Hand-over note after the visit to the grid operator's inspection service

They send people round outdoor substations to read gauges and look for hot joints. They want a wheeled inspection robot to patrol instead, about 60 a year. It is a mid-priced product: cost matters, but a robot stranded in a live yard costs them more.

What they need:

- A thermal imager and a zoom camera, up to 0.5 kg each with 1/4-20 UNC mounts, see the same target tens of metres off. They turn to any bearing without unwinding, and from 30° below level to straight up. Half a turn takes at most 6 s, the full rise 12 s. Play stays under 0.1°, and the aim holds with motors off.
- A laser scanner looks out at least 0.85 m above ground, with 180° clear. The robot also carries a radio link.
- It drives at 1 m/s on gravel and paving with 100 mm ground clearance. It climbs, stops and stands on 15° ramps, and turns round in narrow aisles.
- With everything in any position it fits 1,350 x 800 x 1,700 mm.
- It weighs at most 105 kg. Four people lift it into a van, and each grip takes 450 N upward.
- The top carries 250 N of instruments. Either end takes a 250 N push, and whatever carries the scanner takes 150 N from the side.
- It runs five hours at 250 W on 24 V.
- It charges itself at their posts, which have two flat plates with centres 84 mm apart and 262 mm above ground. The contacts must reach 60 mm past the robot's rear and press with at least 8 N each.
- It works in rain and dust, to IP55.
- It has an emergency stop, and it stops when either end touches something.

We assemble, weld and do light machining here. Our usual suppliers cover moulding, castings, circuit boards, sheet metal, turned parts, rubber, extrusions, springs, printing, composites and plating.

**Design reasoning**

**What the yard asks for**

I size at 105 kg, or 1,030 N. A 15° ramp pulls back with 1,030 x sin 15° = 267 N, and gravel adds about 50 N. On 400 mm tyres that is 32 Nm for each side of the robot. Turning on the spot is harder, because the tyres scrub sideways.

**1. Four driven wheels, no steering**

A steered axle with this 465 mm wheelbase and 30° of lock turns on a radius of 465 / tan 30° = 805 mm, too wide for the aisles. Two driven wheels with castors would dig into gravel. So all four wheels are driven and the robot skids round.

With a friction of 0.8, the scrub moment is 0.8 x 1,030 x 0.2325 = 192 Nm. Over a track of 550 mm each side must push 348 N, or 70 Nm. Soft 4.00-8 tyres at 0.7 bar replace springs.

**2. One motor and one belt a side**

Four gearmotors would cost two more motors, brakes and drivers. Instead, each side has a 400 W motor (1.27 Nm, 3,000 rpm) on a 50:1 gearhead.

- Speed is 60 rpm, or 1.26 m/s. I rate a side at 50 Nm, with 100 Nm at the peak.
- One HTD 8M belt, 30 mm wide, runs over three equal 48-tooth pulleys, with ten teeth in mesh at the motor. The peak pull is 100 / 0.0611 = 1,640 N; the belt's rating for that must be checked. Two jack screws lift the motor plate to tension it.
- Each axle runs in two 6005 bearings, 32 mm apart. With both belt runs at about 2.4 kN, 61.5 mm from the outer bearing, the inner one carries 2.4 x 61.5 / 32 = 4.6 kN. Its static rating is 5.85 kN. With no springs, one wheel can carry half the robot on rough ground. Scrubbing sideways, it adds (515 x 40 + 412 x 200) / 32 = 3.2 kN, roughly across that. Together that is 5.6 kN, only 4% below the rating, on an assumed belt tension. This must be measured and the sum redone, or larger bearings fitted.
- The axle is 42CrMo4. Its 20 mm journal sees 2.4 kN x 24.5 mm = 59 Nm, or 75 MPa in bending. If one wheel takes the whole 100 Nm, that adds 64 MPa in shear. Fatigue at its keyway is still to be worked out.
- Spring-applied brakes of 0.8 Nm give 40 Nm a side, or 400 N at the ground against 267 N on the ramp.

**3. A folded tub with the weight low**

A frame with panels would have many joints to seal. I fold the floor and both sides from one 3 mm sheet of 5052, then weld in two end walls and a flat sill. An 8 mm side plate inside each wall takes the bearing housings and the motor.

The battery stands on the floor in the middle. Two end decks and a middle cover of 2 mm sheet close the top. Arched 8 mm ribs carry the instrument plates down to the sill. Handle blocks lead the lifting pull there too, so the deck sheet doesn't take it.

**4. Cameras over the front axle, scanner on a mast behind**

Cameras on top of the mast would see all round. But the head weighs about 14 kg, and 0.5 m more height would raise the centre of gravity by 14 x 0.5 / 92 = 76 mm. The scanner and antenna also want that place. So the head stands on the front deck and the mast on the rear one.

The mast is two 6 mm plates tied by a folded web. A 150 N side push at its top makes 76 Nm at the foot. That is 326 N on the three M5 screws of each plate.

**5. Worms that hold the aim**

Direct drives would need brakes to hold with the power off. Pan and tilt each have a one-start worm on a 60-tooth bronze wheel, driven by a NEMA 17 stepper through a 2:1 belt.

- The lead angle is 4.1°, so the worm holds as long as friction stays above about 0.07.
- The stepper gives 0.45 x 2 x 60 x 0.33 efficiency = 18 Nm at the peak. Cameras and housings of 6 kg, 60 mm out of balance, need 3.5 Nm.
- An eccentric pin sets the mesh. The 0.04 mm of play on a radius of 45 mm is 0.05°.
- Absolute encoders read the wheels themselves, and a slip ring lets the pan turn endlessly.
- One shaft carries both camera housings, so they always look the same way. Its two bearings sit in separate side covers. Each cover is placed by a round dowel hole and a slot, because two round holes would fight over their distance.

**6. Touching things gently**

Eighteen ultrasonic sensors slow the robot to 0.1 m/s within 1 m of an echo. Eight rubber safety edges with 20 mm of overtravel then stop it. At 105 kg down a 15° ramp the brakes slow it by 3.81 - 9.81 x sin 15° = 1.27 m/s². Braking takes 0.1² / (2 x 1.27) = 3.9 mm, and 50 ms of relay time adds 5 mm. That makes 8.9 mm, or 15 mm with brakes a fifth too weak. From 0.2 m/s it would be at least 26 mm, past the edges' 20.

A safety controller drops the brakes at once and cuts the wheels' drives 0.1 s later. Until the brakes grip, the drives hold the robot, which would otherwise first gain up to 9.81 x sin 15° x 0.05 = 0.13 m/s. The stop button works the same way until a key resets it.

**7. Charging contacts that come out**

Fixed contacts would stand beyond the bumper and be knocked. A 200 N push rod moves an insulated head out by 120 mm. Two guide tubes keep it from twisting, and carry the leads. Each sprung contact presses with 10 to 22 N. A diode keeps the bare contacts dead.

**How it is made, at 60 a year**

- Tub, decks, trays and antenna bracket: laser-cut and bent 5052. Flanges need room for their bend radius, and mitres are welded.
- Ribs, plates and mast sides: laser-cut 6061, tapped in their edges where they meet.
- Pan base, head body, side covers, bezels and caps: investment-cast A356, with seats, joint faces and holes machined. A folded head would not hold the bearings in line.
- Camera housings: one 6063 extrusion for both, with screw ports in the section.
- Nose, lamp pods, sensor cups and contact head: sintered PA12, as moulds would not pay.
- Bearing housings: turned 6061, one design for the four wheels and the pan.
- Bought: motors, gearheads, belts, pulleys, bearings, seals, battery, electronics, cameras and scanner.

**Assembly and service**

1. Weld and coat the tub, then lower in each drive on its side plate, with its belt.
2. Screw the axle housings on from outside, fit the pulleys and tension the belts.
3. Fit bumpers, nose, trays, charging slide and battery.
4. Fit ribs and bulkheads, then gaskets and decks.
5. Build the head on the bench and screw it down. Add the cameras, each sliding in with its bezel.
6. Bolt on the mast, then fit the wheels and the middle cover.

Leads between the two trays run in ducts beside the battery, clear of the belts. The head's two cables unplug at the middle cover. Ten screws free that cover, and once its strap is off the battery lifts out by its own handles.

**Check against the brief**

- Size: met. The robot is 1,101 mm over the bumpers and 654 mm over the tyres. With the head turned and the slide out it takes about 1,205 x 684 x 1,500 mm of the 1,350 x 800 x 1,700 allowed. The turned head can reach 30 mm ahead of the bumper, where no edge protects it. So the controller lets the wheels run only while the head faces straight ahead.
- Mass: I budgeted 80 kg, but the pieces add up to about 92.5 kg. That is under 105 kg, but the larger battery, taller edges, axle brakes and two safety scanners asked for below must fit in the 12.5 kg left; to be weighed.
- Speed: met in the open, 1.26 m/s against 1. Within 1 m of an echo it creeps at 0.1 m/s, so 10 m of narrow aisle take 100 s. That is a miss: can the service live with it, or must only echoes ahead count? Ground clearance: 112 mm under the drain valves, less what the soft tyres sink; if that is over 12 mm, flatter valves must go in.
- Ramps: torque (32 of 50 Nm) and brakes (400 N against 267 N) are enough until a belt breaks. The other side then holds only 200 N, so each side needs a second brake, on an axle. It must grip only after the first has had time to stop the robot, as both at once could tip it forward. In a stop down 15° the rear wheels stay down if the centre of gravity is below about 0.5 m; to be worked out and tested.
- Turning: met for short turns if the aisles leave a circle of about 1.2 m, which must be asked. 70 Nm is above the continuous rating, so long spins heat the motors; a time limit must be worked out.
- Camera range: met, -30° to +90° and endless pan. Half a turn takes 5.1 s of 6, the full rise 10 s of 12.
- Same target: the two views run parallel, 398 mm apart. They overlap at tens of metres, but at full zoom the target may leave one of them; to be worked out and tested, with the cameras toed in if it does.
- All-round view: partly missed. From about 8° to 44° either side of astern, the mast hides one camera at low tilt. The robot must turn. Will the service accept that?
- Play and holding: 0.05° of 0.1° by calculation in the mesh alone, to which keys and bearings add; both to be tested, holding under vibration.
- Scanner: met, above 0.9 m (0.85 asked) with about 220° clear (180° asked). It is blind ahead, where only sensors and edges watch.
- Instruments, 250 N: about 18 kg is fitted; the full load is to be tested.
- Grips, ends and mast: to be proof-loaded. Each handle is 126 x 50 mm inside, as 86 x 25 mm would be tight for a gloved hand; to be tried with the service's own gloves.
- Running time: 25.6 V x 50 Ah / 250 W = 5.1 h. Met with a new battery only. To last until it is worn to 80%, it needs 5 x 250 / (25.6 x 0.8) = 61 Ah, so a larger pack must go in, about 2 kg heavier. Between ducts and motors it can only grow upward, by about 215 x 11 / 50 = 47 mm. Its terminals would then stand 395 mm above ground, and the main switch's lead runs at 390 mm, so the leads over the pack must be laid anew.
- Docking: reach and force are met, 74 mm past the bumper (60 asked) and about 10 N at first touch (8 asked). The slide must go up by what the loaded tyres sink.
- Stop on touch: met at 0.1 m/s, down a 15° ramp too, for things that meet the edges, 178 to 200 mm above ground. Missed for anything higher or lower: taller edges must cover each end from the ground clearance to the deck, with gaps for lamps, sensors and charging slide. The rear ones overhang their axle by 326 mm, over which a 15° ramp rises up to 326 x tan 15° = 87 mm; whether they clear its foot on soft tyres is to be tested. Also missed at full speed, where braking alone takes about 210 mm on the level and 1.26² / (2 x 1.27) = 0.63 m down a 15° ramp. Each end needs a safety-rated laser scanner made for outdoors that slows the robot before it touches anyone, and a safety controller that watches the speed must stop it if it doesn't slow; this adds cost. At the rear, a place for the scanner clear of the charging slide is still to be found.
- Camera mounts, radio link and emergency stop: met, all are fitted.
- Stranding: open. One failed belt or drive stops the robot: can the service fetch it, or must each side get a second drive? At tow, the key lifts the brakes for pushing, but only with battery power; their hand releases must be reachable from outside.
- IP55: to be tested. Cost: not costed.

The model that follows doesn't have the taller edges, the safety scanners, the controller that watches the speed, the axle brakes, the outside releases, the raised slide or the larger battery yet. All of them hold up its release.

design.py (build123d, millimetres) builds the pieces and their assembly, and ends with product, the parts list, where each made piece names the folder of its shop programs. Its other words: bodies: what moves as one, the first standing still; joins: how the copies of a body hold; joints: a tree, each at 0 in the pose drawn; stops: copies that meet at the end of a range; couples: gears, screws, belts and cables; rolls: how it runs on the floor; springs: their two ends; cables: drawn only; order: each copy with the way it comes from, and how far; show: about six seconds of the product at work; along: threaded on before the wire is fixed; carries: the load of its use; yearly: how many are made in a year; spec: the ratings, loads, sizes and flows of such a product; drives: what moves each axis; tools: tool points with their payload. Part 1 of 4:

FILE: design.py
"""Wheeled substation inspection robot: skid-steer base, pan-tilt camera head, scanner mast."""

from functools import cache
from math import asin, atan2, cos, degrees, dist, hypot, pi, radians, sin, sqrt, tan

from build123d import *


# Wheels. Wheel and drive sizes run along the axle, outward from the tub's side wall.
TYRE_D, WHEELBASE, TRACK = 400, 465, 550
AXLE_Z = TYRE_D / 2
RIM_T, RIM_SEAT_R, RIM_LIP_R, RIM_DEPTH, RIM_WELL_R, RIM_FLARE_R = 1.2, 101.5, 112, 41, 23.5, 6
WHEEL_BOLT_R, WHEEL_HOLE_R = 55, 61
WHEEL_TURNS = (25, 223, 70, 10)
HUB_BOSS_D, RIM_HOLE_D, HUB_FLANGE_D, HUB_FLANGE_T = 56, 56.4, 134, 10

# Lower body. Each end is measured outward from its middle, which lies behind that of the wheels.
MID = 27
TUB_T, TUB_R = 3, 4
TUB_SIDE, TUB_END, TUB_CUT = 205, 427, 95
TUB_BOTTOM, TUB_TOP = 120, 429
FLOOR_Z, SILL_Z = TUB_BOTTOM + TUB_T, TUB_TOP + TUB_T
SILL_W, SILL_CORNER, SILL_END, FOAM_T = 46, 59, 24, 4
WHEEL_OUT = TRACK / 2 - TUB_SIDE
SOCKET_Z = 360
SWITCH_Z, KEY_X, DRAIN_X = 390, 70, 160

# Decks
DECK_T, DECK_R, DECK_TOP = 2, 2, 535
DECK_IN, DECK_END, DECK_SIDE, DECK_CUT = 152, 352, 152, 23
DECK_DROP = DECK_TOP - TUB_TOP
RIB_XS, RIB_T = (229, 315), 8
BULKHEAD_SCREW_X, DECK_SCREW_ZS, CLEAT_SCREW_Z, CLEAT_PITCH = 180, (521, 490, 459), 447, 82
CUP_Z, CUP_PITCH, CUP_D, CUP_EAR_X, CUP_EAR_Y = 481, 92, 44, 12, 41
HANDLE_X, HANDLE_Z, HANDLE_SPAN, HANDLE_D, HANDLE_HIGH, HANDLE_R = 272, 449, 144, 18, 59, 20
BLOCK_L, BLOCK_T, BLOCK_HOLE, WASHER_T = 30, 14, 8.5, 0.8
VENT_X, VENT_Z = 278, 518
COVER_HALF, COVER_TOP, COVER_SIDE, COVER_ANGLE, COVER_R = 149, 497, 214, 58, 7
BULKHEAD_X = DECK_IN - DECK_T
DECK_LEDGE_W, SEAL_W, SEAL_T, SEAL_GAP, COVER_RIB, FUSE_Z = 38, 20, 5, 3.5, (20, 400), 455
COVER_SCREW_Z, COVER_PITCH, FLANK_SONAR_X, FLANK_SONAR_Z = 440, 24, 98, 459
STOP_AT, FITTING_AT = (0, 165), [(-52, 132), (52, 132)]
PLATE_T = 10
PLATE_TOP = DECK_TOP + PLATE_T
PLATE_SCREW_Y, FOOT_SCREW_Y = 136, 222

# Nose, lamps and bumpers
NOSE_FRONT, NOSE_SIDE, NOSE_CORNER, NOSE_WALL = 542, 189, 89, 3
NOSE_BOTTOM, NOSE_BAND, NOSE_TOP = 208, 240, 320
LAMP_Y, LAMP_Z, LAMP_D, POD_R, POD_FRONT, SCOOP_R = 160, 348, 52, 42, 430, 60
BUMPER_Z, BUMPER_BACKS = 204, (465, 428)
BUMPER_OUTLINE = [(0, -240), (5, -303), (20, -309), (74, -165), (74, 165), (20, 309), (5, 303), (0, 240)]
EDGE_L, EDGE_T, EDGE_H = 148, 30, 22
BRACKET_Y, BRACKET_T, BRACKET_ZS, CARRIER_XS = 98, 12, (150, 178), (14, 32)
EDGE_LEAD_Z, CARRIER_HOLE = 186, (30, -125)

# Mast, measured from the middle of the lower body
MAST_FRONT, MAST_BACK, MAST_SIDE, MAST_TOP, MAST_T, MAST_CUT = 158, 350, 120, 1059, 6, 45
MAST_HOLE_X, MAST_HOLE_Z, MAST_HOLE_D, MAST_PITCH = 216, 620, 72, 92
WEB_X, WEB_LEG, WEB_BOTTOM, WEB_SCREW_ZS = 323, 39, 575, (600, 715, 870, 1025)
SCANNER_W, SCANNER_BOTTOM, SCANNER_CASE = 142, 828, 86
ANTENNA_X, ANTENNA_Z, ANTENNA_RAKE = 237, 630, 4
ANTENNA_L = 870
STAND_X, STAND_R = 310, 9

# Head. Heights count from the head plate; x looks forward and y to the left.
PAN_X, PAN, TILT = 257, 37, 38
BASE_W, BASE_CUT, BASE_T, BASE_BOLT, NECK_D, NECK_TOP = 164, 20, 10, 62, 140, 79
GLAND_X, GLAND_Y, GLAND_Z = 76, 17, 30
BODY_BOTTOM, BODY_BOX, BODY_SIDE, BARREL_Z, BARREL_R, BARREL_X = 83, 96, 105, 228, 105, 25
BODY_WALL, BODY_FLOOR, COVER_T, DOWEL_DEPTH = 3.5, 11, 8, 4.5
TILT_Z, HOUSING_Y = 216, 199
SHELL_R, SHELL_FLAT, SHELL_BOTTOM, SHELL_FOOT, SHELL_WALL = 80, 22, 65, 50, 2.2
SHELL_FRONT, SHELL_BACK, BEZEL_SKIRT, BEZEL_T, CAP_L, HOOD_L, HOOD_T = 147, -139, 20, 5, 20, 44, 4.5
WINDOW_D, GLASS_D, GLASS_T, THERMAL_D, SLOT_Z = 96, 104, 3, 52, 19
PORTS = [(s * y, z) for s in (-1, 1) for y, z in ((64, 51), (60, -33))]
GASKET_T, GASKET_GAP = 1.5, 1.2

# Wheel drive
SIDE_PLATE_T, MOTOR_PLATE_T, POST_L, POST_PIN_D, TAKE_UP = 8, 8, 48, 12, 5
SIDE_PLATE_IN = -TUB_T - SIDE_PLATE_T
TIE_LOW, TIE_HIGH = -61, 170
TIES = [(s * WHEELBASE / 2 + x, TIE_LOW) for s in (-1, 1) for x in (-34, 34)] + [(WHEELBASE / 2, TIE_HIGH), (-216, TIE_HIGH)]
MOTOR_AT = (-158, 121)
POSTS = [(-52, 72), (52, 72), (40, -76)]  # from the motor's axis
PULLEY_TEETH, BELT_PITCH, BELT_W, BELT_BACK = 48, 8, 30, 2.2
PULLEY_R = round(PULLEY_TEETH * BELT_PITCH / (2 * pi) - 0.69, 2)
PULLEY_HUB, PULLEY_L, PULLEY_W, PULLEY_FLANGE_R, PULLEY_FLANGE_T = 5, 38, 37, 64, 1.5
GROOVE_R, GROOVE_DEPTH, GROOVE_FLARE, GROOVE_TIP_R = 2.85, 3.6, 7, 1  # ISO 13050 H8M
GEAR_RATIO, PILOT_D, MOTOR_PILOT_D, GEARHEAD_L, MOTOR_L, BRAKE_L = 50, 60, 70, 90, 95, 38
SPIGOT_D, HOUSING_BOLT_R, HOUSING_FLANGE_T = 56, 38, 14
BEARING_ZS, SPACER_L, COLLAR_D = (-8, 24), 20, 32
HUB_FROM, HUB_TO = 49, 76

# Worm drives of pan and tilt. The worm lies along x, with its wheel toward y.
MODULE, WHEEL_TEETH, WORM_R, WORM_L, BACKLASH = 1.5, 60, 10.5, 30, 0.04
LEAD_ANGLE = degrees(asin(MODULE / (2 * WORM_R)))
WORM_LEAD = round(pi * MODULE / cos(radians(LEAD_ANGLE)), 3)
GEAR_R = MODULE * WHEEL_TEETH / 2 / cos(radians(LEAD_ANGLE))
WORM_OFF, WORM_HIGH, GEAR_HUB, GEAR_W, GEAR_WEB, GEAR_RIM_R = round(GEAR_R + WORM_R, 2), 20, 15, 14, 6, 38
EAR_IN, EAR_OUT, EAR_HALF, STEPPER_UP, STEPPER_PLATE_T = 32, 42, 18, 40, 3
BRACKET_FLOOR, BRACKET_END, SEAT_DEPTH = 7, -56, 1
BRACKET_FEET = ([(-14, -26.5), (22, 0), (-49, -7)], [(-30, -26.5), (30, -26.5), (-49, 8)])  # tapped for pan, plain for tilt
PIVOT_AT, MESH_PIN_AT, MESH_PIN_D, MESH_THROW = (-49, -22), (12, -26.5), 6, 0.2
WORM_SEATS, COVER_BORES, SPINDLE_PILOT_D = (27.99, 21.99), (46.98, 41), 30
PAN_GEAR_Z, TILT_GEAR_Y = BODY_BOTTOM + BODY_FLOOR - SEAT_DEPTH + WORM_HIGH, 62
TILT_BEARING_Y = TILT_GEAR_Y + GEAR_W / 2 + GEAR_HUB
SPINDLE_TOP, SPINDLE_BOLT_R, SPINDLE_PAD_D, BASE_FLOOR, NECK_BORE, NECK_SEAL = 132, 25, 68, 8, 127, (95, 130, 12)
FORK_X, FORK_Z, FORK_T = 62, 140, 2
TILT_RANGE, OVERRUN, STOP_R, STOP_PIN_D, STOP_PIN_L, STOP_ARM_T, LUG_W = (-30, 90), 2, 35, 8, 40, 10, 10

# Supply and electronics
BATTERY = (168, 236, 215)
TRAY_Z, TRAY_T, TRAY_SIDE, MOUNT_H = 140, 2, 124, 15
TRAY_SPANS = ((-390, -200), (200, 440))
MOUNTS = ([(x, s * y) for x, y in ((-380, 60), (-211, 108)) for s in (-1, 1)], [(x, s * y) for x, y in ((211, 108), (429, 60)) for s in (-1, 1)])
UNITS = {  # size, where each copy stands on the trays, and the columns and rows of its sockets
    "Computer": ((100, 170, 58), [(-315, 0)], ([0], (-40, 0, 40))),
    "Motor driver": ((32, 96, 76), [(-240, -54), (240, 54)], ([0], (-35, -21, -7, 7, 21, 35))),
    "Motion controller": ((36, 72, 70), [(-240, 62)], ([0], (-26, -13, 0, 13, 26))),
    "Wireless bridge": ((36, 86, 70), [(240, -61)], ([0], (-35, -21, -7, 7, 21, 35))),
    "Contactor": ((50, 62, 56), [(310, 76)], ((-12, 12), (-21, -7, 7, 21))),
    "Safety controller": ((44, 70, 56), [(372, 72)], ((-11, 11), (-21, -7, 7, 21))),
    "Fuse holder": ((26, 70, 30), [], ([0], (-26, -13, 0, 13, 26))),  # on the rear bulkhead, under the middle cover
    "Charge diode": ((26, 56, 30), [(421, 0)], ([0], (-20, -7, 7, 20))),
}
SOCKET_DEPTH, PLUG_PITCH, POWER_PLUG_ROW, HEAD_PLUG_ROW = 8, 14, 35, -22
POWER_BOARD, POWER_BOARD_AT, HEAD_BOARD, HEAD_BOARD_X, PILLAR_L = (120, 85), (345, -62), (110, 60), -76, 50
DUCT, DUCT_Y, BASE_PLUG, BASE_PLUG_Y = (260, 25, 40), 136, (24, 7, 8), 48
SLIDE_Z, SLIDE_STROKE, CONTACT_Y, GUIDE_T, PUSHER_L = 262, 120, 42, 20, 200
ROD_D, GUIDE_TUBE_D, CORD = 20, 12, 2
LEAD_IN_L, LEAD_IN_ANGLE, LEAD_IN_R = 2, 15, 0.2  # for an O-ring, ISO 3601-2
CONTACT_TRAVEL, STEM_D, SPRING_WIRE, SPRING_D, SPRING_L, SPRING_FREE, SPRING_COILS = 5, 7, 1, 10, 16, 20, 5

PITCH = {3: 0.5, 4: 0.7, 5: 0.8, 6: 1, 8: 1.25, 10: 1.5, 12: 1.75, 16: 2}
CLEAR = {3: 3.4, 4: 4.5, 5: 5.5, 6: 6.6, 8: 9, 10: 11}
CLINCH = {4: 5.4, 5: 6.4}
BELOW, ABOVE = (Align.CENTER, Align.CENTER, Align.MAX), (Align.CENTER, Align.CENTER, Align.MIN)
CUT = Mode.SUBTRACT
X, Y, Z = Vector(1, 0, 0), Vector(0, 1, 0), Vector(0, 0, 1)
FLIP = Rot(180, 0, 0)


# Features


def at(origin, z=Z, x=None):
    """A place with its z axis along z."""
    return Plane(origin=origin, z_dir=z, x_dir=x or (X if abs(Vector(z).normalized().X) < 0.01 else Z.cross(Vector(z)))).location


def up(z):
    return Pos(0, 0, z)


def ring(r, count, start=0, z=0):
    return [Rot(0, 0, start + k * 360 / count) * Pos(r, 0, z) for k in range(count)]


def grid(xs, ys, z=0):
    return [Pos(x, y, z) for x in xs for y in ys]


def on(frames, places):
    """Each of the places in each of the frames."""
    return [f * p for f in (frames if isinstance(frames, list) else [frames]) for p in (places if isinstance(places, list) else [places])]


def block(x0, x1, y0, y1, z0, z1, mode=Mode.ADD):
    with Locations(((x0 + x1) / 2, (y0 + y1) / 2, (z0 + z1) / 2)):
        Box(abs(x1 - x0), abs(y1 - y0), abs(z1 - z0), mode=mode)


def boss(places, d, high):
    with Locations(places):
        Cylinder(d / 2, high, align=ABOVE)


def drilled(places, d, depth):
    with Locations(places):
        Cylinder(d / 2, depth, align=BELOW, mode=CUT)


def sunk(places, m, depth):
    """Clearance holes countersunk for ISO 10642 heads."""
    drilled(places, CLEAR[m], depth)
    with Locations(places):
        Cone(CLEAR[m] / 2, 1.12 * m, 1.12 * m - CLEAR[m] / 2, align=BELOW, mode=CUT)


def tapped(places, m, depth):
    """Blind threads, with the core drilled three pitches on."""
    core, deep = round(m - PITCH[m], 1), depth + 3 * PITCH[m]
    tool = Solid.revolve(Face(Wire.make_polygon([(0, 0, 0), (m / 2, 0, 0), (m / 2, 0, -depth), (core / 2, 0, -depth), (core / 2, 0, -deep), (0, 0, -deep - 0.3 * core)])), 360, Axis.Z)
    with Locations(places):
        add(tool, mode=CUT)


def broken(profile):
    """The corners (r, z) of a turned profile; a third number chamfers that corner."""
    out = []
    for k, (r, z, *c) in enumerate(profile):
        for other in (profile[k - 1], profile[(k + 1) % len(profile)]) if c else ():
            f = c[0] / dist((r, z), other[:2])
            out.append((r + (other[0] - r) * f, z + (other[1] - z) * f))
        out += [] if c else [(r, z)]
    return out


def turned(profile, mode=Mode.ADD):
    add(Solid.revolve(Face(Wire.make_polygon([(r, 0, z) for r, z in broken(profile)])), 360, Axis.Z), mode=mode)


def prism(corners, high, plane=Plane.XY, radius=0, mode=Mode.ADD):
    with BuildSketch(plane) as sketch:
        Polygon(*corners, align=None)
        if radius:
            fillet(sketch.vertices(), radius)
    extrude(sketch.sketch, high, dir=plane.z_dir, mode=mode)


def floors(part, plane):
    """The faces that lie in the plane and look along it."""
    return part.faces().filter_by(lambda f: f.geom_type == GeomType.PLANE and f.normal_at().dot(plane.z_dir) > 0.999 and abs(plane.to_local_coords(f.center()).Z) < 0.01)


def keyseat(place, wide, long, deep):
    """A round-ended slot along the place's x, as for a DIN 6885 key."""
    with BuildSketch(Plane(place)) as sketch:
        SlotOverall(long, wide)
    extrude(sketch.sketch, -deep, mode=CUT)


def keyway(bore):
    """The width of a DIN 6885 keyway, and how far it reaches from the axis."""
    wide, deep = {20: (6, 2.8), 25: (8, 3.3)}[bore]
    return wide, bore / 2 + deep


def key_slot(bore, z0, z1):
    wide, reach = keyway(bore)
    block(0, reach, -wide / 2, wide / 2, z0, z1, CUT)


def inset(corners, by):
    """An anticlockwise outline with each edge moved in by its own amount."""
    by, out = by if isinstance(by, list) else [by] * len(corners), []
    for k, here in enumerate(corners):
        n0, n1 = (Z.cross(Vector(b) - Vector(a)).normalized() for a, b in ((corners[k - 1], here), (here, corners[(k + 1) % len(corners)])))
        det = n0.cross(n1).Z
        out.append((here[0] + (by[k - 1] * n1.Y - by[k] * n0.Y) / det, here[1] + (by[k] * n0.X - by[k - 1] * n1.X) / det))
    return out


def flange(angle, length, short=(0, 0), splay=(0, 0), wider=(0, 0)):
    """A flange that folds up by angle (down, if negative); length counts from the mould line, the pairs are for its two ends."""
    return angle, length, short, splay, wider


def folded(outline, flanges, t, r, place=Location()):
    """A sheet from z = 0 to t inside its mould lines, with flanges on the numbered edges."""
    setbacks = [(r + t) * tan(radians(abs(flanges[k][0])) / 2) if k in flanges else 0 for k in range(len(outline))]
    web = [Vector(p) for p in inset(outline, setbacks)]
    solids = [Solid.extrude(Face(Wire.make_polygon(web)), Z * t)]
    for k, (angle, length, short, splay, wider) in flanges.items():
        along = (web[(k + 1) % len(web)] - web[k]).normalized()
        a, b, out, rise = web[k] + along * short[0], web[(k + 1) % len(web)] - along * short[1], along.cross(Z), Z * (1 if angle > 0 else -1)
        centre, turn = Z * (t / 2) + rise * (r + t / 2), radians(abs(angle))
        spot = lambda radius, f: centre + (out * sin(f * turn) - rise * cos(f * turn)) * radius
        arcs = [Edge.make_three_point_arc(*(a + spot(radius, f) for f in (0, 0.5, 1))) for radius in (r, r + t)]
        solids.append(Solid.extrude(Face(Wire([*arcs, *(Edge.make_line(a + spot(r, f), a + spot(r + t, f)) for f in (0, 1))])), b - a))
        flat, way = length - setbacks[k], out * cos(turn) + rise * sin(turn)
        p, q = a + spot(r + t, 1) - along * wider[0], b + spot(r + t, 1) + along * wider[1]
        solids.append(Solid.extrude(Face(Wire.make_polygon([p, q, q + (way + along * splay[1]) * flat, p + (way - along * splay[0]) * flat])), spot(r, 1) - spot(r + t, 1)))
    add([place * s for s in solids])


def bent_strip(line, radius, t, x, wide):
    """A strip along x, about a middle line of corners (y, z)."""
    with BuildSketch(Plane.YZ.offset(x)) as sketch:
        with BuildLine():
            FilletPolyline(*line, radius=radius)
        trace(line_width=t)
    extrude(sketch.sketch, wide, dir=X)


def oblong(x0, x1, y0, y1):
    return [(x0, y0), (x1, y0), (x1, y1), (x0, y1)]


def octagon(x, y, cut):
    return [(cut - x, -y), (x - cut, -y), (x, cut - y), (x, y - cut), (x - cut, y), (cut - x, y), (-x, y - cut), (-x, cut - y)]


def belt_line(wheels):
    """A closed line anticlockwise round wheels (x, y, r)."""
    heads = [atan2(b[1] - a[1], b[0] - a[0]) - asin((b[2] - a[2]) / dist(a[:2], b[:2])) for a, b in zip(wheels, wheels[1:] + wheels[:1])]
    touch = lambda w, h: Vector(w[0] + w[2] * sin(h), w[1] - w[2] * cos(h))
    edges = []
    for k, w in enumerate(wheels):
        edges.append(Edge.make_tangent_arc(touch(w, heads[k - 1]), (cos(heads[k - 1]), sin(heads[k - 1]), 0), touch(w, heads[k])))
        edges.append(Edge.make_line(touch(w, heads[k]), touch(wheels[(k + 1) % len(wheels)], heads[k])))
    return Wire(edges)


def facet(x, y, heading, z):
    """The place at height z on the deck's facet that falls from (x, y) toward heading; its y runs uphill."""
    out = Vector(cos(radians(heading)), sin(radians(heading)))
    return at(Vector(x, y, z) + out * (DECK_TOP - z), out + Z, Z.cross(out))


def flanks(x, z):
    return [facet(x, s * DECK_SIDE, s * 90, z) for s in (-1, 1)]


def cover_flanks(xs, z):
    a = radians(COVER_ANGLE)
    return [at((x, s * (COVER_SIDE + (COVER_TOP - z) / tan(a)), z), (0, s * sin(a), cos(a))) for s in (-1, 1) for x in xs]


def wing(s, y, z):
    """The place on an end wall's slanted wing."""
    return at((TUB_END + TUB_SIDE - TUB_CUT - y, s * y, z), (1, s, 0))


def skirt_spots(z):
    """The places on a bumper's skirt behind its four safety edges."""
    places = []
    for k, spots in ((2, [0.5]), (3, [0.27, 0.73]), (4, [0.5])):
        a, b = Vector(*BUMPER_OUTLINE[k], z), Vector(*BUMPER_OUTLINE[k + 1], z)
        places += [at(a + (b - a) * f, (b - a).cross(Z), b - a) for f in spots]
    return places


# Frames, and the holes that pieces share

BODY = Pos(MID, 0, 0)
TUB_OUTLINE = octagon(TUB_END, TUB_SIDE, TUB_CUT)
SILL_OUTLINE = inset(TUB_OUTLINE, [-SILL_W, -SILL_CORNER, -SILL_END, -SILL_CORNER] * 2)
FRONT, REAR = ENDS = [BODY * Rot(0, 0, 180), BODY]
SIDES = [Rot(0, 0, a) * at((0, -TUB_SIDE, AXLE_Z), -Y) for a in (0, 180)]
AXLE_SEATS = grid((-WHEELBASE / 2, WHEELBASE / 2), [0])
HOUSING_HOLES = ring(HOUSING_BOLT_R, 6)
MOTOR_FACE = SIDE_PLATE_IN - POST_L - MOTOR_PLATE_T
GEARHEAD_HOLES, MOTOR_HOLES, BRAKE_HOLES, ENCODER_HOLES = ring(35, 4, 45), ring(45, 4, 45), ring(25, 3, 90), ring(23, 2)
POST_SPOTS = [Pos(*MOTOR_AT) * Pos(*p) for p in POSTS]
MOTOR_PLATE_TOP = POSTS[0][1] + 23
jacks = lambda y: [at((x, y, MOTOR_PLATE_T / 2), Y) for x, _ in POSTS[:2]]
WHEEL_BOLTS = ring(WHEEL_BOLT_R, 3)
VALVE = Rot(0, 0, 108) * Pos(RIM_SEAT_R - RIM_WELL_R, 0, RIM_WELL_R) * Rot(0, -45, 0) * up(RIM_T - RIM_WELL_R)
SOCKET = SIDES[0] * Pos(0, SOCKET_Z - AXLE_Z)
MAIN_SWITCH, KEY_SWITCH = on(SIDES[1], grid((0, KEY_X), [SWITCH_Z - AXLE_Z]))
DRAINS = on(grid((-DRAIN_X, DRAIN_X), [0], TUB_BOTTOM), FLIP)
TIE_SCREWS = [Pos(*p) for p in TIES]

RIB_SCREWS = [p for z in DECK_SCREW_ZS[:2] for p in flanks(0, z)]
BULKHEAD_SCREWS = [p for z in DECK_SCREW_ZS for p in flanks(BULKHEAD_SCREW_X, z)]
CLEAT_SCREWS = [facet(DECK_END, k * CLEAT_PITCH, 0, CLEAT_SCREW_Z) for k in (-1, 0, 1)]
CUPS = [facet(DECK_END, k * CUP_PITCH, 0, CUP_Z) for k in (-1, 0, 1)] + [facet(DECK_END - DECK_CUT / 2, s * (DECK_SIDE - DECK_CUT / 2), s * 45, CUP_Z) for s in (-1, 1)]
CUP_EARS = grid((-CUP_EAR_X, CUP_EAR_X), [CUP_EAR_Y])
DECK_SCREWS = on(grid(RIB_XS, [0]), RIB_SCREWS) + BULKHEAD_SCREWS + CLEAT_SCREWS + on(CUPS[3:], CUP_EARS)
CUP_FLOOR = at((0, 0, -DECK_T / 2), (0, -1, 1)) * up(-18)
HANDLES, HANDLE_FEET, VENTS = flanks(HANDLE_X, HANDLE_Z), grid((-HANDLE_SPAN / 2, HANDLE_SPAN / 2), [0]), flanks(VENT_X, VENT_Z)
COVER_SCREWS = cover_flanks([k * COVER_PITCH for k in range(-2, 3)], COVER_SCREW_Z)
FLANK_SONARS = cover_flanks((-FLANK_SONAR_X, FLANK_SONAR_X), FLANK_SONAR_Z)
PLATE_SCREWS = grid(RIB_XS, (-PLATE_SCREW_Y, PLATE_SCREW_Y), PLATE_TOP)
under_sill = lambda xs, ys: on(grid(xs, ys, TUB_TOP), FLIP)
RIB_FEET, BULKHEAD_FEET = under_sill([0], (-FOOT_SCREW_Y, FOOT_SCREW_Y)), under_sill([DECK_IN + 24], (-FOOT_SCREW_Y, FOOT_SCREW_Y))
END_CLEAT_FEET, SIDE_CLEAT_FEET = under_sill([TUB_END + 7], (-CLEAT_PITCH / 2, CLEAT_PITCH / 2)), under_sill((-1.5 * COVER_PITCH, 1.5 * COVER_PITCH), [-FOOT_SCREW_Y])
SILL_SCREWS = on(grid(RIB_XS, [0]), RIB_FEET) + END_CLEAT_FEET + SIDE_CLEAT_FEET
HALVES = [Location(), Rot(0, 0, 180)]
BLOCKS = on(grid([HANDLE_X + s * (HANDLE_SPAN / 2 - BLOCK_HOLE) for s in (-1, 1)], [0]), HALVES)
BLOCK_FOOT = under_sill([0], [HANDLE_Z - DECK_TOP - DECK_SIDE])

in_wall = lambda ys, zs: [at((TUB_END - TUB_T, y, z), -X) for y in ys for z in zs]
NOSE_SCREWS, BRACKET_SCREWS = in_wall((-75, 75), (235, 300)), in_wall([0], BRACKET_ZS)
POD_SCREWS = [wing(1, LAMP_Y, LAMP_Z + s * 27) * up(-TUB_T) * FLIP for s in (-1, 1)]
PODS, LAMP_LEADS = [Location(), Pos(0, 0, 2 * LAMP_Z) * FLIP], [wing(s, LAMP_Y, LAMP_Z) for s in (1, -1)]
NOSE_SONARS = [at((NOSE_FRONT, s * 68, (NOSE_BOTTOM + NOSE_BAND) / 2), X) for s in (-1, 1)]
NOSE_SONARS += [Pos(NOSE_FRONT - NOSE_CORNER, s * (NOSE_SIDE - NOSE_CORNER), (NOSE_BOTTOM + NOSE_BAND) / 2) * Rot(0, 0, s * 35) * at((NOSE_CORNER, 0, 0), X) for s in (-1, 1)]
NOSE_GLANDS, BUMPER_PLUG = [at((TUB_END, y, 250), X) for y in (-16, 16)], wing(-1, 150, 362)
SLIDE = at((TUB_END, 0, SLIDE_Z), X, Y)
PUSHER_HOLES, TUBE_HOLES = grid((-16, 16), (-16, 16)), grid((-CONTACT_Y, CONTACT_Y), [0])
CARRIER_SCREWS = grid(CARRIER_XS, [0], BUMPER_Z)
STRAP, FUSE_SEAT = Rot(0, 0, 90), at((BULKHEAD_X, 0, FUSE_Z), -X, Z)
STRAP_HOLES, MOUNT_SPOTS = grid((-14, 14), (-103, 103)), [Pos(*p) for spots in MOUNTS for p in spots]
unit_ears = lambda size: grid((-30, 30) if size[0] > 60 else [0], (-size[1] / 2 - 6, size[1] / 2 + 6), 3)
FUSE_SCREWS = on(FUSE_SEAT, unit_ears(UNITS["Fuse holder"][0]))

WEB_SCREWS = [at((WEB_X - 24, s * (MAST_SIDE - MAST_T - TUB_T), z), Y * -s) for s in (-1, 1) for z in WEB_SCREW_ZS]
MAST_SCREWS = [at((x, s * MAST_SIDE, PLATE_TOP + PLATE_T / 2), Y * s) for s in (-1, 1) for x in (MAST_FRONT + 16, (MAST_FRONT + MAST_BACK) / 2, MAST_BACK - 16)]
MAST_BOLTS, MAST_GLANDS = grid([188], (-22, 22), PLATE_TOP + PLATE_T) + grid([272], (-95, 95), PLATE_TOP + PLATE_T), grid([272], (-55, -15), PLATE_TOP + PLATE_T)
SCANNER_SCREWS = [at((WEB_X - TUB_T, y, z), -X) for y in (-40, 40) for z in (SCANNER_BOTTOM + 15, SCANNER_BOTTOM + 70)]
ANTENNA = Pos(ANTENNA_X, 0, ANTENNA_Z) * Rot(0, ANTENNA_RAKE, 0)
ANTENNA_SCREWS = grid([STAND_X + 28], (-14, 14), PLATE_TOP + PLATE_T)

BASE = FRONT * Pos(PAN_X, 0, PLATE_TOP)
HEAD = BASE * Rot(0, 0, PAN)
CRADLE = HEAD * up(TILT_Z) * Rot(0, -TILT, 0)
SHELLS = [CRADLE * Pos(0, s * HOUSING_Y, 0) for s in (1, -1)]
BASE_BOLTS, SPINDLE_BOLTS = on(grid((-BASE_BOLT, BASE_BOLT), (-BASE_BOLT, BASE_BOLT), -PLATE_T), FLIP), on(ring(SPINDLE_BOLT_R, 4, 45), FLIP)
BASE_GLANDS = [at((GLAND_X, s * GLAND_Y, GLAND_Z), X) for s in (-1, 1)]
PAN_HOUSING = up(BODY_BOTTOM) * FLIP
PAN_DRIVE, TILT_DRIVE = Pos(0, -WORM_OFF, PAN_GEAR_Z), at((WORM_OFF, TILT_GEAR_Y, TILT_Z), -Y, Z)
PAN_FEET, TILT_FEET, LOCATORS = ([Pos(x, y, -WORM_HIGH) for x, y in spots] for spots in (*BRACKET_FEET, (PIVOT_AT, MESH_PIN_AT)))
MESH_SLOT = (LOCATORS[1] * FLIP, MESH_PIN_D, MESH_PIN_D + 2, BRACKET_FLOOR + 0.5)
under_floor = lambda places: [Pos(p.position.X, p.position.Y, BODY_BOTTOM) * FLIP for p in places]
COVER_SPOTS = [(s * x, z) for s in (-1, 1) for x, z in ((BODY_BOX - 10, BODY_BOTTOM + 10), (BARREL_X + BARREL_R - 10, BARREL_Z), (BARREL_X + (BARREL_R - 10) / 2, BARREL_Z + round((BARREL_R - 10) * sin(pi / 3))))]
HEAD_SCREWS = [at((x, BODY_SIDE, z), Y) for x, z in COVER_SPOTS]
HEAD_DOWELS = [at((x, BODY_SIDE - COVER_T, BODY_BOTTOM + BODY_FLOOR / 2), Y) for x in (-62, 48)]
DOWEL_SLOT = (HEAD_DOWELS[0] * FLIP, 4.04, 6, DOWEL_DEPTH)  # for an ISO 2338 dowel of 4, in line with the other one
BOARD_SEAT = at((HEAD_BOARD_X, TILT_BEARING_Y, BARREL_Z), -Y, Z)
board_holes = lambda size: grid((4 - size[0] / 2, size[0] / 2 - 4), (4 - size[1] / 2, size[1] / 2 - 4))
FORK_SCREWS = grid([FORK_X + 14], (-8, 8), BODY_BOTTOM + BODY_FLOOR)
FORK = Rot(0, 0, 125)
STEPPER = at((EAR_OUT, 0, STEPPER_UP), X, Y)
STEPPER_HOLES = grid((-15.5, 15.5), (-15.5, 15.5))
EAR_HOLES = [at((EAR_OUT, y, z), X) for y in (-14, 14) for z in (-14, 14)]
SENSOR_HOLES, SENSOR_LEAD = grid([-(EAR_IN + EAR_OUT) / 2], (-13, 13), EAR_HALF), Pos(-28, 25, EAR_HALF + 4)
FLANGE_FROM = TILT_BEARING_Y + 12
FLANGE_L = HOUSING_Y - SHELL_R - FLANGE_FROM
FLANGE_SEATS = [at((0, s * FLANGE_FROM, 0), Y * s, -Z) for s in (1, -1)]
FLANGE_HOLES = grid((-10, 10), (-42, 42), FLANGE_L)
SLED_Z, SLED_T, CAP_WALL, SLED_POST = SHELL_FLAT - 35, 2, 3, 26
CAP_BACK, BEZEL_BACK = SHELL_BACK - GASKET_GAP - CAP_L, SHELL_FRONT + GASKET_GAP + BEZEL_SKIRT
SLED_FRONT = BEZEL_BACK - SLED_POST
SLED_POSTS = [at((SLED_FRONT, y, SLED_Z - 35), -X) for y in (-22, 22)]
SLED_SCREWS = [at((CAP_BACK, y, SLED_Z - 20), -X) for y in (-22, 22)]
CAMERA_SCREWS = on(grid((20, 60), [0], SLED_Z - SLED_T), FLIP)
ports = lambda x, way: [at((x, y, z), way) for y, z in PORTS]


# Lower body


@cache
def make_tub():
    side, bend, corner = TUB_END - TUB_CUT, TUB_SIDE - TUB_T - TUB_R, TUB_SIDE - TUB_CUT
    with BuildPart() as tub:
        wall = flange(90, TUB_TOP - TUB_BOTTOM)
        folded(oblong(MID - side, MID + side, -TUB_SIDE, TUB_SIDE), {0: wall, 2: wall}, TUB_T, TUB_R, up(TUB_BOTTOM))
        prism(octagon(TUB_END, bend, bend - corner), TUB_T, Plane(origin=(MID, 0, TUB_BOTTOM)))
        drilled(on(SIDES, AXLE_SEATS), SPIGOT_D + 1, TUB_T)
        drilled(on(on(SIDES, AXLE_SEATS), HOUSING_HOLES), CLEAR[6], TUB_T)
        drilled([SOCKET, MAIN_SWITCH], 24.5, TUB_T)
        drilled([KEY_SWITCH], 22.3, TUB_T)  # IEC 60947-5-1 panel hole
        drilled(on(SIDES, TIE_SCREWS), CLEAR[6], TUB_T)
        drilled(DRAINS, 12, TUB_T)
        drilled(on(up(FLOOR_Z), on(STRAP, STRAP_HOLES) + MOUNT_SPOTS), 5, TUB_T)  # for clinch studs
    return tub.part


def end_wall():
    """The end of the tub: a flat middle and two wings, open at the corners for the weld."""
    corner, plane = TUB_SIDE - TUB_CUT, at((TUB_END - TUB_T, 0, 0), X, Y)
    wings = flange(-45, TUB_CUT * sqrt(2) - TUB_T)
    folded(oblong(-corner, corner, FLOOR_Z, TUB_TOP), {1: wings, 3: wings}, TUB_T, TUB_R, plane)
    drilled(on(grid([0], (-BRACKET_Y, BRACKET_Y)), BRACKET_SCREWS), CLEAR[6], TUB_T)


@cache
def make_front_wall():
    with BuildPart() as wall:
        end_wall()
        drilled(NOSE_SCREWS + on(PODS, POD_SCREWS), CLEAR[4], TUB_T)
        drilled(LAMP_LEADS, 12, TUB_T)
        drilled(NOSE_GLANDS, 12.5, TUB_T)
    return wall.part


@cache
def make_rear_wall():
    with BuildPart() as wall:
        end_wall()
        drilled([BUMPER_PLUG], 24.5, TUB_T)
        drilled(on(SLIDE, PUSHER_HOLES), CLEAR[5], TUB_T)
        drilled([SLIDE], ROD_D + 1, TUB_T)
        drilled(on(SLIDE, TUBE_HOLES), GUIDE_TUBE_D + 1, TUB_T)
    return wall.part


@cache
def make_sill():
    """The flat rim of the tub, which carries ribs, cleats and gaskets"""
    with BuildPart() as sill:
        prism(SILL_OUTLINE, TUB_T, Plane.XY.offset(TUB_TOP), 2)
        prism(inset(TUB_OUTLINE, TUB_T), TUB_T, Plane.XY.offset(TUB_TOP), 4, CUT)
        drilled(on(HALVES, SILL_SCREWS + BULKHEAD_FEET + on(BLOCKS, BLOCK_FOOT)), CLEAR[5], TUB_T)
    return sill.part


@cache
def make_nose():
    centre = NOSE_FRONT - NOSE_CORNER

    def skin(wall):
        """The band and the slope above it, less the scoops under the lamps."""
        with BuildPart(mode=Mode.PRIVATE) as shape:
            for z, r in ((NOSE_BOTTOM - wall, NOSE_CORNER - wall), (NOSE_BAND - 0.47 * wall, NOSE_CORNER - wall), (NOSE_TOP - wall, 4 - 0.4 * wall)):
                with BuildSketch(Plane.XY.offset(z)):
                    with Locations((centre - 100, 0)):
                        RectangleRounded(2 * (100 + r), 2 * (NOSE_SIDE - NOSE_CORNER + r), r)
            loft(ruled=True)
            drilled([at((NOSE_FRONT, s * LAMP_Y, LAMP_Z), X) for s in (-1, 1)], 2 * (SCOOP_R + wall), 300)
        return shape.part

    fall = Vector(NOSE_CORNER - 4, 0, NOSE_BAND - NOSE_TOP)
    slope = Plane(origin=Vector(NOSE_FRONT, 0, NOSE_BAND) - fall * 0.45, x_dir=fall, z_dir=fall.cross(Y))
    with BuildPart() as nose:
        add(skin(0))
        add(skin(NOSE_WALL), mode=CUT)
        for y in (-75, 75):  # webs that carry the inserts
            prism([(TUB_END, 222), (TUB_END + 16, 222), (TUB_END + 16, NOSE_TOP - 1), (TUB_END, NOSE_TOP - 1)], 12, Plane.XZ.offset(y - 6))
        prism(TUB_OUTLINE, 400, mode=CUT)
        with BuildSketch(slope.offset(-1)):
            with GridLocations(0, 22, 1, 7):
                SlotOverall(84, 10)
        extrude(amount=2.2)
        drilled(on(NOSE_SCREWS, up(-TUB_T)), 5, 10)
        drilled(on(NOSE_SONARS, up(1)), 20.2, 8)
        drilled(on(NOSE_SONARS, up(1)), 24, 2)
    return nose.part


@cache
def make_lamp_pod():
    axis = at((POD_FRONT, LAMP_Y, LAMP_Z), X)
    with BuildPart() as pod:
        with Locations(axis):
            Cone(POD_R + 1, POD_R - 1, 105, align=BELOW)
        fillet(pod.edges().sort_by(Axis.X)[-1], 7)
        drilled([axis * up(-28)], 2 * POD_R - 8, 80)
        boss(on(POD_SCREWS, up(-TUB_T) * FLIP), 13, 13)
        for s in (-1, 1):
            with Locations(wing(1, LAMP_Y, LAMP_Z + s * 35)):
                Box(6, 9, 8, align=ABOVE)
        prism(TUB_OUTLINE, 400, mode=CUT)
        drilled([axis], LAMP_D + 0.4, 25)
        drilled([axis], 30, 30)
        drilled(on(POD_SCREWS, up(-TUB_T)), 5, 10)
    return pod.part


@cache
def make_bumper_carrier():
    """The skirt's corners are welded shut; their seams are left out"""
    skirt = flange(-90, 28, (1, 1))
    with BuildPart() as carrier:
        folded(BUMPER_OUTLINE, {k: skirt for k in (2, 3, 4)}, TUB_T, TUB_R, up(BUMPER_Z - TUB_T))
        drilled(on(grid([0], (-BRACKET_Y, BRACKET_Y)), CARRIER_SCREWS), CLEAR[6], TUB_T)
        drilled([Pos(*CARRIER_HOLE, BUMPER_Z)], 12, TUB_T)  # for the leads of the safety edges
        drilled(skirt_spots(EDGE_LEAD_Z), 7.5, TUB_T)
    return carrier.part


def bumper_bracket(back):
    """A gusset on edge, beside the end wall's bend"""
    top, tip = BUMPER_Z - TUB_T, back + CARRIER_XS[1] + 10
    prism([(TUB_END, FLOOR_Z + 3), (TUB_END + 19, FLOOR_Z + 3), (tip, top - 18), (tip, top), (TUB_END, top)], BRACKET_T, Plane.XZ.offset(-BRACKET_T / 2), 2)
    tapped(on(BRACKET_SCREWS, up(-TUB_T)) + on(Pos(back, 0, -TUB_T), CARRIER_SCREWS), 6, 11)


@cache
def make_front_bracket():
    with BuildPart() as bracket:
        bumper_bracket(BUMPER_BACKS[0])
    return bracket.part


@cache
def make_rear_bracket():
    with BuildPart() as bracket:
        bumper_bracket(BUMPER_BACKS[1])
    return bracket.part


# Decks

DECK_OUTLINE = [(DECK_IN, -DECK_SIDE), (DECK_END - DECK_CUT, -DECK_SIDE), (DECK_END, DECK_CUT - DECK_SIDE), (DECK_END, DECK_SIDE - DECK_CUT), (DECK_END - DECK_CUT, DECK_SIDE), (DECK_IN, DECK_SIDE)]
UNDER_DECK = DECK_SIDE + DECK_TOP - DECK_T * sqrt(2)  # y + z on the inside of a flank
DECK_UNDERSIDE = DECK_TOP - DECK_T


@cache
def make_end_deck():
    """The mitres between the facets are welded and dressed; their seams are left out"""
    mitre, ends = cos(pi / 4) * tan(pi / 8), [(0, 1), (1, 1), (1, 1), (1, 1), (1, 0)]
    with BuildPart() as deck:
        facets = {k: flange(-45, DECK_DROP * sqrt(2), (a, b), (a * mitre, b * mitre), (a * 1.4, b * 1.4)) for k, (a, b) in enumerate(ends)}
        folded(DECK_OUTLINE, facets, DECK_T, DECK_R, up(DECK_UNDERSIDE))
        prism(oblong(DECK_IN + 20, RIB_XS[1] + 14, -120, 120), DECK_T, Plane.XY.offset(DECK_UNDERSIDE), 12, CUT)
        drilled(on(PLATE_SCREWS, up(-PLATE_T)), CLEAR[5], DECK_T)
        drilled(DECK_SCREWS, CLEAR[4], DECK_T)
        drilled(on(HANDLES, HANDLE_FEET), CLEAR[6], DECK_T)
        drilled(VENTS, 14, DECK_T)
        drilled(CUPS, CUP_D, DECK_T)
    return deck.part


@cache
def make_middle_cover():
    flank = flange(-COVER_ANGLE, (COVER_TOP - TUB_TOP) / sin(radians(COVER_ANGLE)))
    with BuildPart() as cover:
        folded(oblong(-COVER_HALF, COVER_HALF, -COVER_SIDE, COVER_SIDE), {0: flank, 2: flank}, DECK_T, COVER_R, up(COVER_TOP - DECK_T))
        drilled(COVER_SCREWS, CLEAR[4], DECK_T)
        drilled(FLANK_SONARS + [Pos(*p, COVER_TOP) for p in FITTING_AT], 24.5, DECK_T)
        drilled([Pos(*STOP_AT, COVER_TOP)], 22.3, DECK_T)  # IEC 60947-5-1 panel hole
    return cover.part


def mirrored(half):
    return half + [(-y, z) for y, z in half[::-1]]


@cache
def make_deck_rib():
    """An arch from sill to sill, under the head or the mast"""
    toe, shoulder = TUB_SIDE + SILL_W - 9, UNDER_DECK - DECK_UNDERSIDE
    half = [(145, 513), (TUB_SIDE + 4, 449), (TUB_SIDE + 4, SILL_Z), (toe, SILL_Z), (toe, UNDER_DECK - toe), (shoulder, DECK_UNDERSIDE)]
    with BuildPart() as rib:
        prism(mirrored(half), RIB_T, Plane.YZ.offset(-RIB_T / 2), 4)
        tapped(on(RIB_SCREWS, up(-DECK_T)), 4, 10)
        tapped(grid([0], (-PLATE_SCREW_Y, PLATE_SCREW_Y), DECK_UNDERSIDE) + on(RIB_FEET, up(-TUB_T)), 5, 11)
    return rib.part


under_cover = lambda z, deep=DECK_T: COVER_SIDE + (COVER_TOP - z) / tan(radians(COVER_ANGLE)) - deep / sin(radians(COVER_ANGLE))
cover_line = lambda deep, low: mirrored([(under_cover(z, deep), z) for z in (low, COVER_TOP - deep)])
LEDGE_R, LEDGE_DEEP = DECK_R + DECK_T / 2, DECK_T + SEAL_GAP


@cache
def make_bulkhead():
    """The black plate that shuts the ends of a deck and of the middle cover. The rear one carries the fuse box on its tongue."""
    window = [(52, FUSE_Z - 15), (60, 478), (TUB_SIDE - 20, 478), (TUB_SIDE, SILL_Z)]
    edge = [(under_cover(SILL_Z, 0), SILL_Z), (COVER_SIDE, COVER_TOP), (DECK_SIDE + DECK_TOP - COVER_TOP, COVER_TOP), (DECK_SIDE, DECK_TOP)]
    with BuildPart() as bulkhead:
        prism(mirrored(window + edge), DECK_T, Plane.YZ.offset(BULKHEAD_X), 2)
        drilled(on(FUSE_SCREWS, up(-3)), CLINCH[4], DECK_T)  # for clinch nuts
    return bulkhead.part


@cache
def make_deck_ledge():
    """One unbroken arch on the bulkhead, on which the deck is bedded; its feet stand on the sill"""
    flank, foot, top = UNDER_DECK - DECK_T / sqrt(2), SILL_Z + DECK_T / 2, DECK_UNDERSIDE - DECK_T / 2
    with BuildPart() as ledge:
        bent_strip(mirrored([(FOOT_SCREW_Y - 10, foot), (flank - foot, foot), (flank - top, top)]), LEDGE_R, DECK_T, DECK_IN, DECK_LEDGE_W)
        drilled(on(BULKHEAD_SCREWS, up(-DECK_T)), CLINCH[4], DECK_T)
        drilled(on(BULKHEAD_FEET, up(-TUB_T)), CLINCH[5], DECK_T)
    return ledge.part


@cache
def make_cover_ledge():
    """The arch on the bulkhead's other face, which backs the middle cover's seal from sill to sill"""
    with BuildPart() as ledge:
        bent_strip(cover_line(LEDGE_DEEP + DECK_T / 2, SILL_Z + 0.7), LEDGE_R, DECK_T, BULKHEAD_X - SEAL_W, SEAL_W)
    return ledge.part


@cache
def make_cover_rib():
    """An angle that keeps the end of the middle cover down on its seal"""
    leg, long = COVER_RIB
    with BuildPart() as rib:
        prism([(0, 0), (leg, 0), (leg, DECK_T), (DECK_T, DECK_T), (DECK_T, leg), (0, leg)], long, Plane.XZ.offset(-long / 2))
    return rib.part


END_CLEAT_BAR, SIDE_CLEAT_BAR, BLOCK_BAR = (20, 25), (40, 15), (25, 25)  # the bars that are bevelled: wide, high
END_CLEAT_TOE, END_CLEAT_TOP, SIDE_CLEAT_TOE, SIDE_CLEAT_TOP = TUB_END + 16, SILL_Z + END_CLEAT_BAR[1], under_cover(SILL_Z + 1), SILL_Z + SIDE_CLEAT_BAR[1]
END_CLEAT_HEEL, SIDE_CLEAT_HEEL = END_CLEAT_TOE - END_CLEAT_BAR[0], SIDE_CLEAT_TOE - SIDE_CLEAT_BAR[0]
under_front = lambda x: UNDER_DECK + DECK_END - DECK_SIDE - x
END_CLEAT = [(END_CLEAT_HEEL, SILL_Z), (END_CLEAT_TOE, SILL_Z), (END_CLEAT_TOE, under_front(END_CLEAT_TOE)), (under_front(END_CLEAT_TOP), END_CLEAT_TOP), (END_CLEAT_HEEL, END_CLEAT_TOP)]
SIDE_CLEAT = [(-SIDE_CLEAT_TOE, SILL_Z), (-SIDE_CLEAT_HEEL, SILL_Z), (-SIDE_CLEAT_HEEL, SIDE_CLEAT_TOP), (-under_cover(SIDE_CLEAT_TOP), SIDE_CLEAT_TOP), (-SIDE_CLEAT_TOE, SILL_Z + 1)]
END_CLEAT_L, SIDE_CLEAT_L = 2 * CLEAT_PITCH + 20, 5 * COVER_PITCH
BLOCK_TOE, BLOCK_TOP, BLOCK_DROP = TUB_SIDE + SILL_W - 7, TUB_SIDE + 24, BLOCK_T / sqrt(2)

HANDLE_BLOCK = [(-BLOCK_TOE, SILL_Z), (SILL_Z + 2 * BLOCK_DROP - UNDER_DECK, SILL_Z), (BLOCK_DROP - BLOCK_TOP, UNDER_DECK - BLOCK_TOP - BLOCK_DROP), *((-y, UNDER_DECK - y) for y in (BLOCK_TOP, BLOCK_TOE))]


@cache
def make_end_cleat():
    """Takes the lowest screws of an end deck"""
    with BuildPart() as cleat:
        prism(END_CLEAT, END_CLEAT_L, Plane.XZ.offset(-END_CLEAT_L / 2))
        tapped(on(CLEAT_SCREWS, up(-DECK_T)), 4, 10)
        tapped(on(END_CLEAT_FEET, up(-TUB_T)), 5, 11)
    return cleat.part


@cache
def make_side_cleat():
    """Takes the screws of the middle cover"""
    with BuildPart() as cleat:
        prism(SIDE_CLEAT, SIDE_CLEAT_L, Plane.YZ.offset(-SIDE_CLEAT_L / 2))
        drilled(on(SIDE_CLEAT_FEET, up(-TUB_T)), 5, 15)
        tapped(on(COVER_SCREWS[:5], up(-DECK_T)), 4, 7.5)
    return cleat.part


@cache
def make_handle_block():
    """Leads the pull of a handle's foot into the sill. Either end takes the handle's screw"""
    with BuildPart() as anchor:
        prism(HANDLE_BLOCK, BLOCK_L, Plane.YZ.offset(-BLOCK_L / 2))
        drilled([flanks(s * BLOCK_HOLE, HANDLE_Z)[0] * up(-DECK_T) for s in (-1, 1)], CLEAR[6], BLOCK_T)
        drilled(on(BLOCK_FOOT, up(-TUB_T)), 5, 20)
    return anchor.part


@cache
def make_side_gasket():
    """Foam on the sill, from a side cleat to the seal at the end of the middle cover"""
    half, edge = (BULKHEAD_X - SEAL_W - SIDE_CLEAT_L / 2) / 2, TUB_SIDE + SILL_W
    with BuildPart() as gasket:
        prism(oblong(-half, half, -edge - 1, 4 - edge), FOAM_T, Plane.XY.offset(SILL_Z))
    return gasket.part


@cache
def make_deck_gasket():
    """Foam round the sill's edge, which the deck's skirt squeezes"""
    with BuildPart() as gasket:
        prism(SILL_OUTLINE, FOAM_T, Plane.XY.offset(SILL_Z), 2)
        prism(inset(SILL_OUTLINE, 5), FOAM_T, Plane.XY.offset(SILL_Z), 2, CUT)
        split(bisect_by=Plane.YZ.offset(DECK_IN), keep=Keep.TOP)
    return gasket.part


@cache
def make_cover_gasket():
    """A foam strip on the cover ledge, which the middle cover squeezes by 30%"""
    with BuildPart() as gasket:
        bent_strip(cover_line(LEDGE_DEEP - SEAL_T / 2, TUB_TOP), DECK_R + DECK_T + SEAL_T / 2, SEAL_T, BULKHEAD_X - SEAL_W, SEAL_W)
        split(bisect_by=Plane.XY.offset(SILL_Z), keep=Keep.TOP)
    return gasket.part


def top_plate():
    prism(inset(DECK_OUTLINE, [3, 3, 3, 3, 3, 0]), PLATE_T, Plane.XY.offset(DECK_TOP), 3)
    sunk(PLATE_SCREWS, 5, PLATE_T)


@cache
def make_head_plate():
    with BuildPart() as plate:
        top_plate()
        sunk(on(Pos(PAN_X, 0, PLATE_TOP), BASE_BOLTS), 8, PLATE_T)
        prism(octagon(BASE_W / 2 - 9, BASE_W / 2 - 9, 43), PLATE_T, Plane(origin=(PAN_X, 0, DECK_TOP)), 8, CUT)
    return plate.part


@cache
def make_mast_plate():
    with BuildPart() as plate:
        top_plate()
        drilled(on(up(-PLATE_T), MAST_BOLTS), 8, PLATE_T)
        half = [(204, -42), (166, -42), (166, -106), (250, -106), (262, -78), (282, -78), (294, -106), (340, -106)]
        prism(half + [(x, -y) for x, y in half[::-1]], PLATE_T, Plane.XY.offset(DECK_TOP), 8, CUT)
    return plate.part


@cache
def make_sonar_cup():
    tunnel = Plane(CUP_FLOOR)
    with BuildPart() as cup:
        with BuildSketch(tunnel.offset(-4)):
            Ellipse(22, 16.5)
        extrude(amount=50)
        split(bisect_by=Plane.XY.offset(-DECK_T - 1), keep=Keep.BOTTOM)
        boss([up(-DECK_T - 2)], CUP_D + 10, 2)
        boss([up(-DECK_T)], CUP_D - 0.4, DECK_T)
        with BuildSketch(tunnel):
            Ellipse(19.5, 13.8)
        extrude(amount=50, mode=CUT)
        drilled([CUP_FLOOR], 20.2, 4)
    return cup.part


@cache
def make_corner_cup():
    """A sonar cup with an ear for two screws."""
    with BuildPart() as cup:
        add(make_sonar_cup())
        prism(oblong(-CUP_EAR_X - 6, CUP_EAR_X + 6, CUP_D / 2, CUP_EAR_Y + 6), 3, Plane.XY.offset(-DECK_T - 3), 5)
        boss(on(CUP_EARS, up(-DECK_T) * FLIP), 10, 12)
        drilled(on(CUP_EARS, up(-DECK_T)), 5, 10)
    return cup.part


HANDLE_LINE = mirrored([(HANDLE_SPAN / 2, 0), (HANDLE_SPAN / 2, HANDLE_HIGH)])


@cache
def make_handle():
    with BuildPart() as handle:
        with BuildLine(Plane.XZ):
            FilletPolyline(*HANDLE_LINE, radius=HANDLE_R)
        with BuildSketch():
            with Locations(HANDLE_LINE[0]):
                Circle(HANDLE_D / 2)
        sweep()
        tapped(on(HANDLE_FEET, FLIP), 6, 11)
    return handle.part


# Mast


@cache
def make_mast_side():
    """The left plate; the right one is the same, with the other face outward."""
    outline = [(MAST_FRONT, PLATE_TOP), (MAST_BACK, PLATE_TOP), (MAST_BACK, MAST_TOP - MAST_CUT), (MAST_BACK - MAST_CUT, MAST_TOP), (MAST_FRONT + MAST_CUT, MAST_TOP), (MAST_FRONT, MAST_TOP - MAST_CUT)]
    with BuildPart() as side:
        prism(outline, MAST_T, Plane.XZ.offset(MAST_SIDE - MAST_T), 3)
        drilled([at((MAST_HOLE_X, -MAST_SIDE, MAST_HOLE_Z + k * MAST_PITCH), -Y) for k in range(5)], MAST_HOLE_D, MAST_T)
        drilled(on(WEB_SCREWS[:4], up(-TUB_T)), 5, MAST_T)
        drilled(MAST_SCREWS[:3], CLEAR[5], MAST_T)
    return side.part


@cache
def make_mast_foot():
    with BuildPart() as foot:
        prism(oblong(MAST_FRONT, MAST_BACK, MAST_T - MAST_SIDE, MAST_SIDE - MAST_T), PLATE_T, Plane.XY.offset(PLATE_TOP), 2)
        drilled(MAST_BOLTS, CLEAR[8], PLATE_T)
        drilled(MAST_GLANDS, 16, PLATE_T)  # M16 x 1.5 for cable glands
        drilled(ANTENNA_SCREWS, 5, PLATE_T)
        tapped(on(MAST_SCREWS, up(-MAST_T)), 5, 12)
    return foot.part


@cache
def make_mast_web():
    half, leg = MAST_SIDE - MAST_T, flange(-90, WEB_LEG)
    with BuildPart() as web:
        folded(oblong(-half, half, WEB_BOTTOM, MAST_TOP - MAST_CUT / 2), {1: leg, 3: leg}, TUB_T, TUB_R, at((WEB_X - TUB_T, 0, 0), X, Y))
        drilled(WEB_SCREWS + SCANNER_SCREWS, CLEAR[5], TUB_T)
        prism(oblong(-84, 84, 630, 810), TUB_T, Plane.YZ.offset(WEB_X - TUB_T), 30, CUT)
    return web.part


@cache
def make_antenna_bracket():
    """A Z that stands on the mast's foot."""
    reach = (STAND_X + MAST_T - ANTENNA_X) / cos(radians(ANTENNA_RAKE))
    upright = oblong(-25, 25, PLATE_TOP + PLATE_T, ANTENNA_Z - reach * sin(radians(ANTENNA_RAKE)))
    with BuildPart() as bracket:
        folded(upright, {0: flange(90, MAST_BACK - STAND_X), 2: flange(ANTENNA_RAKE - 90, reach + 22)}, MAST_T, STAND_R, at((STAND_X, 0, 0), X, Y))
        drilled([ANTENNA], 16.5, MAST_T)  # N bulkhead connector
        drilled(on(ANTENNA_SCREWS, up(MAST_T)), CLEAR[5], MAST_T)
    return bracket.part


HOUSING_PROFILE = [(20.5, -10.5), (SPIGOT_D / 2 - 0.02, -10.5, 0.8), (SPIGOT_D / 2 - 0.02, 0), (47.5, 0, 0.5), (47.5, HOUSING_FLANGE_T, 1), (29, HOUSING_FLANGE_T), (29, 47, 0.8), (23.49, 47, 0.8),
                   (23.49, 37.85), (24.75, 37.85), (24.75, 36), (23.49, 36), (23.49, BEARING_ZS[0]), (20.5, BEARING_ZS[0])]
AXLE_IN, AXLE_OUT = BEARING_ZS[0] - PULLEY_L + 1, 104
AXLE_PROFILE = [(0, AXLE_IN), (9.99, AXLE_IN, 0.8), (9.99, BEARING_ZS[0] + 1), (12.505, BEARING_ZS[0] + 1, 0.6), (12.505, 36), (COLLAR_D / 2, 36, 0.8), (COLLAR_D / 2, HUB_FROM, 0.5), (12.49, HUB_FROM),
                (12.49, HUB_TO - 4, 0.6), (6.6, HUB_TO - 4), (6.6, HUB_TO - 0.5), (8, HUB_TO - 0.5), (8, AXLE_OUT, 1.3), (0, AXLE_OUT)]
HUB_FACE = WHEEL_OUT - RIM_T
HUB_PROFILE = [(12.5, HUB_FROM, 0.8), (24, HUB_FROM, 0.5), (24, HUB_FACE - HUB_FLANGE_T), (HUB_FLANGE_D / 2, HUB_FACE - HUB_FLANGE_T, 0.8), (HUB_FLANGE_D / 2, HUB_FACE, 0.8), (HUB_BOSS_D / 2, HUB_FACE),
               (HUB_BOSS_D / 2, HUB_TO, 1), (12.5, HUB_TO, 0.5)]
SPACER_PROFILE = [(12.6, 0, 0.3), (15.5, 0, 0.3), (15.5, SPACER_L, 0.3), (12.6, SPACER_L, 0.3)]
END_WASHER_PROFILE = [(4.5, 0), (16, 0, 0.5), (16, 4, 0.5), (4.5, 4)]
POST_PIN_L = MOTOR_PLATE_T - 0.5
POST_PROFILE = [(0, -POST_PIN_L), (POST_PIN_D / 2, -POST_PIN_L, 0.5), (POST_PIN_D / 2, 0), (10, 0, 0.3), (10, POST_L, 0.5), (0, POST_L)]
along_shaft = lambda r, z: at((r, 0, z), X, Z)
AXLE_KEYS = [(along_shaft(9.99, BEARING_ZS[0] - 18), 6, 32, 3.5), (along_shaft(12.49, HUB_FROM + 11.5), 8, 18, 4)]
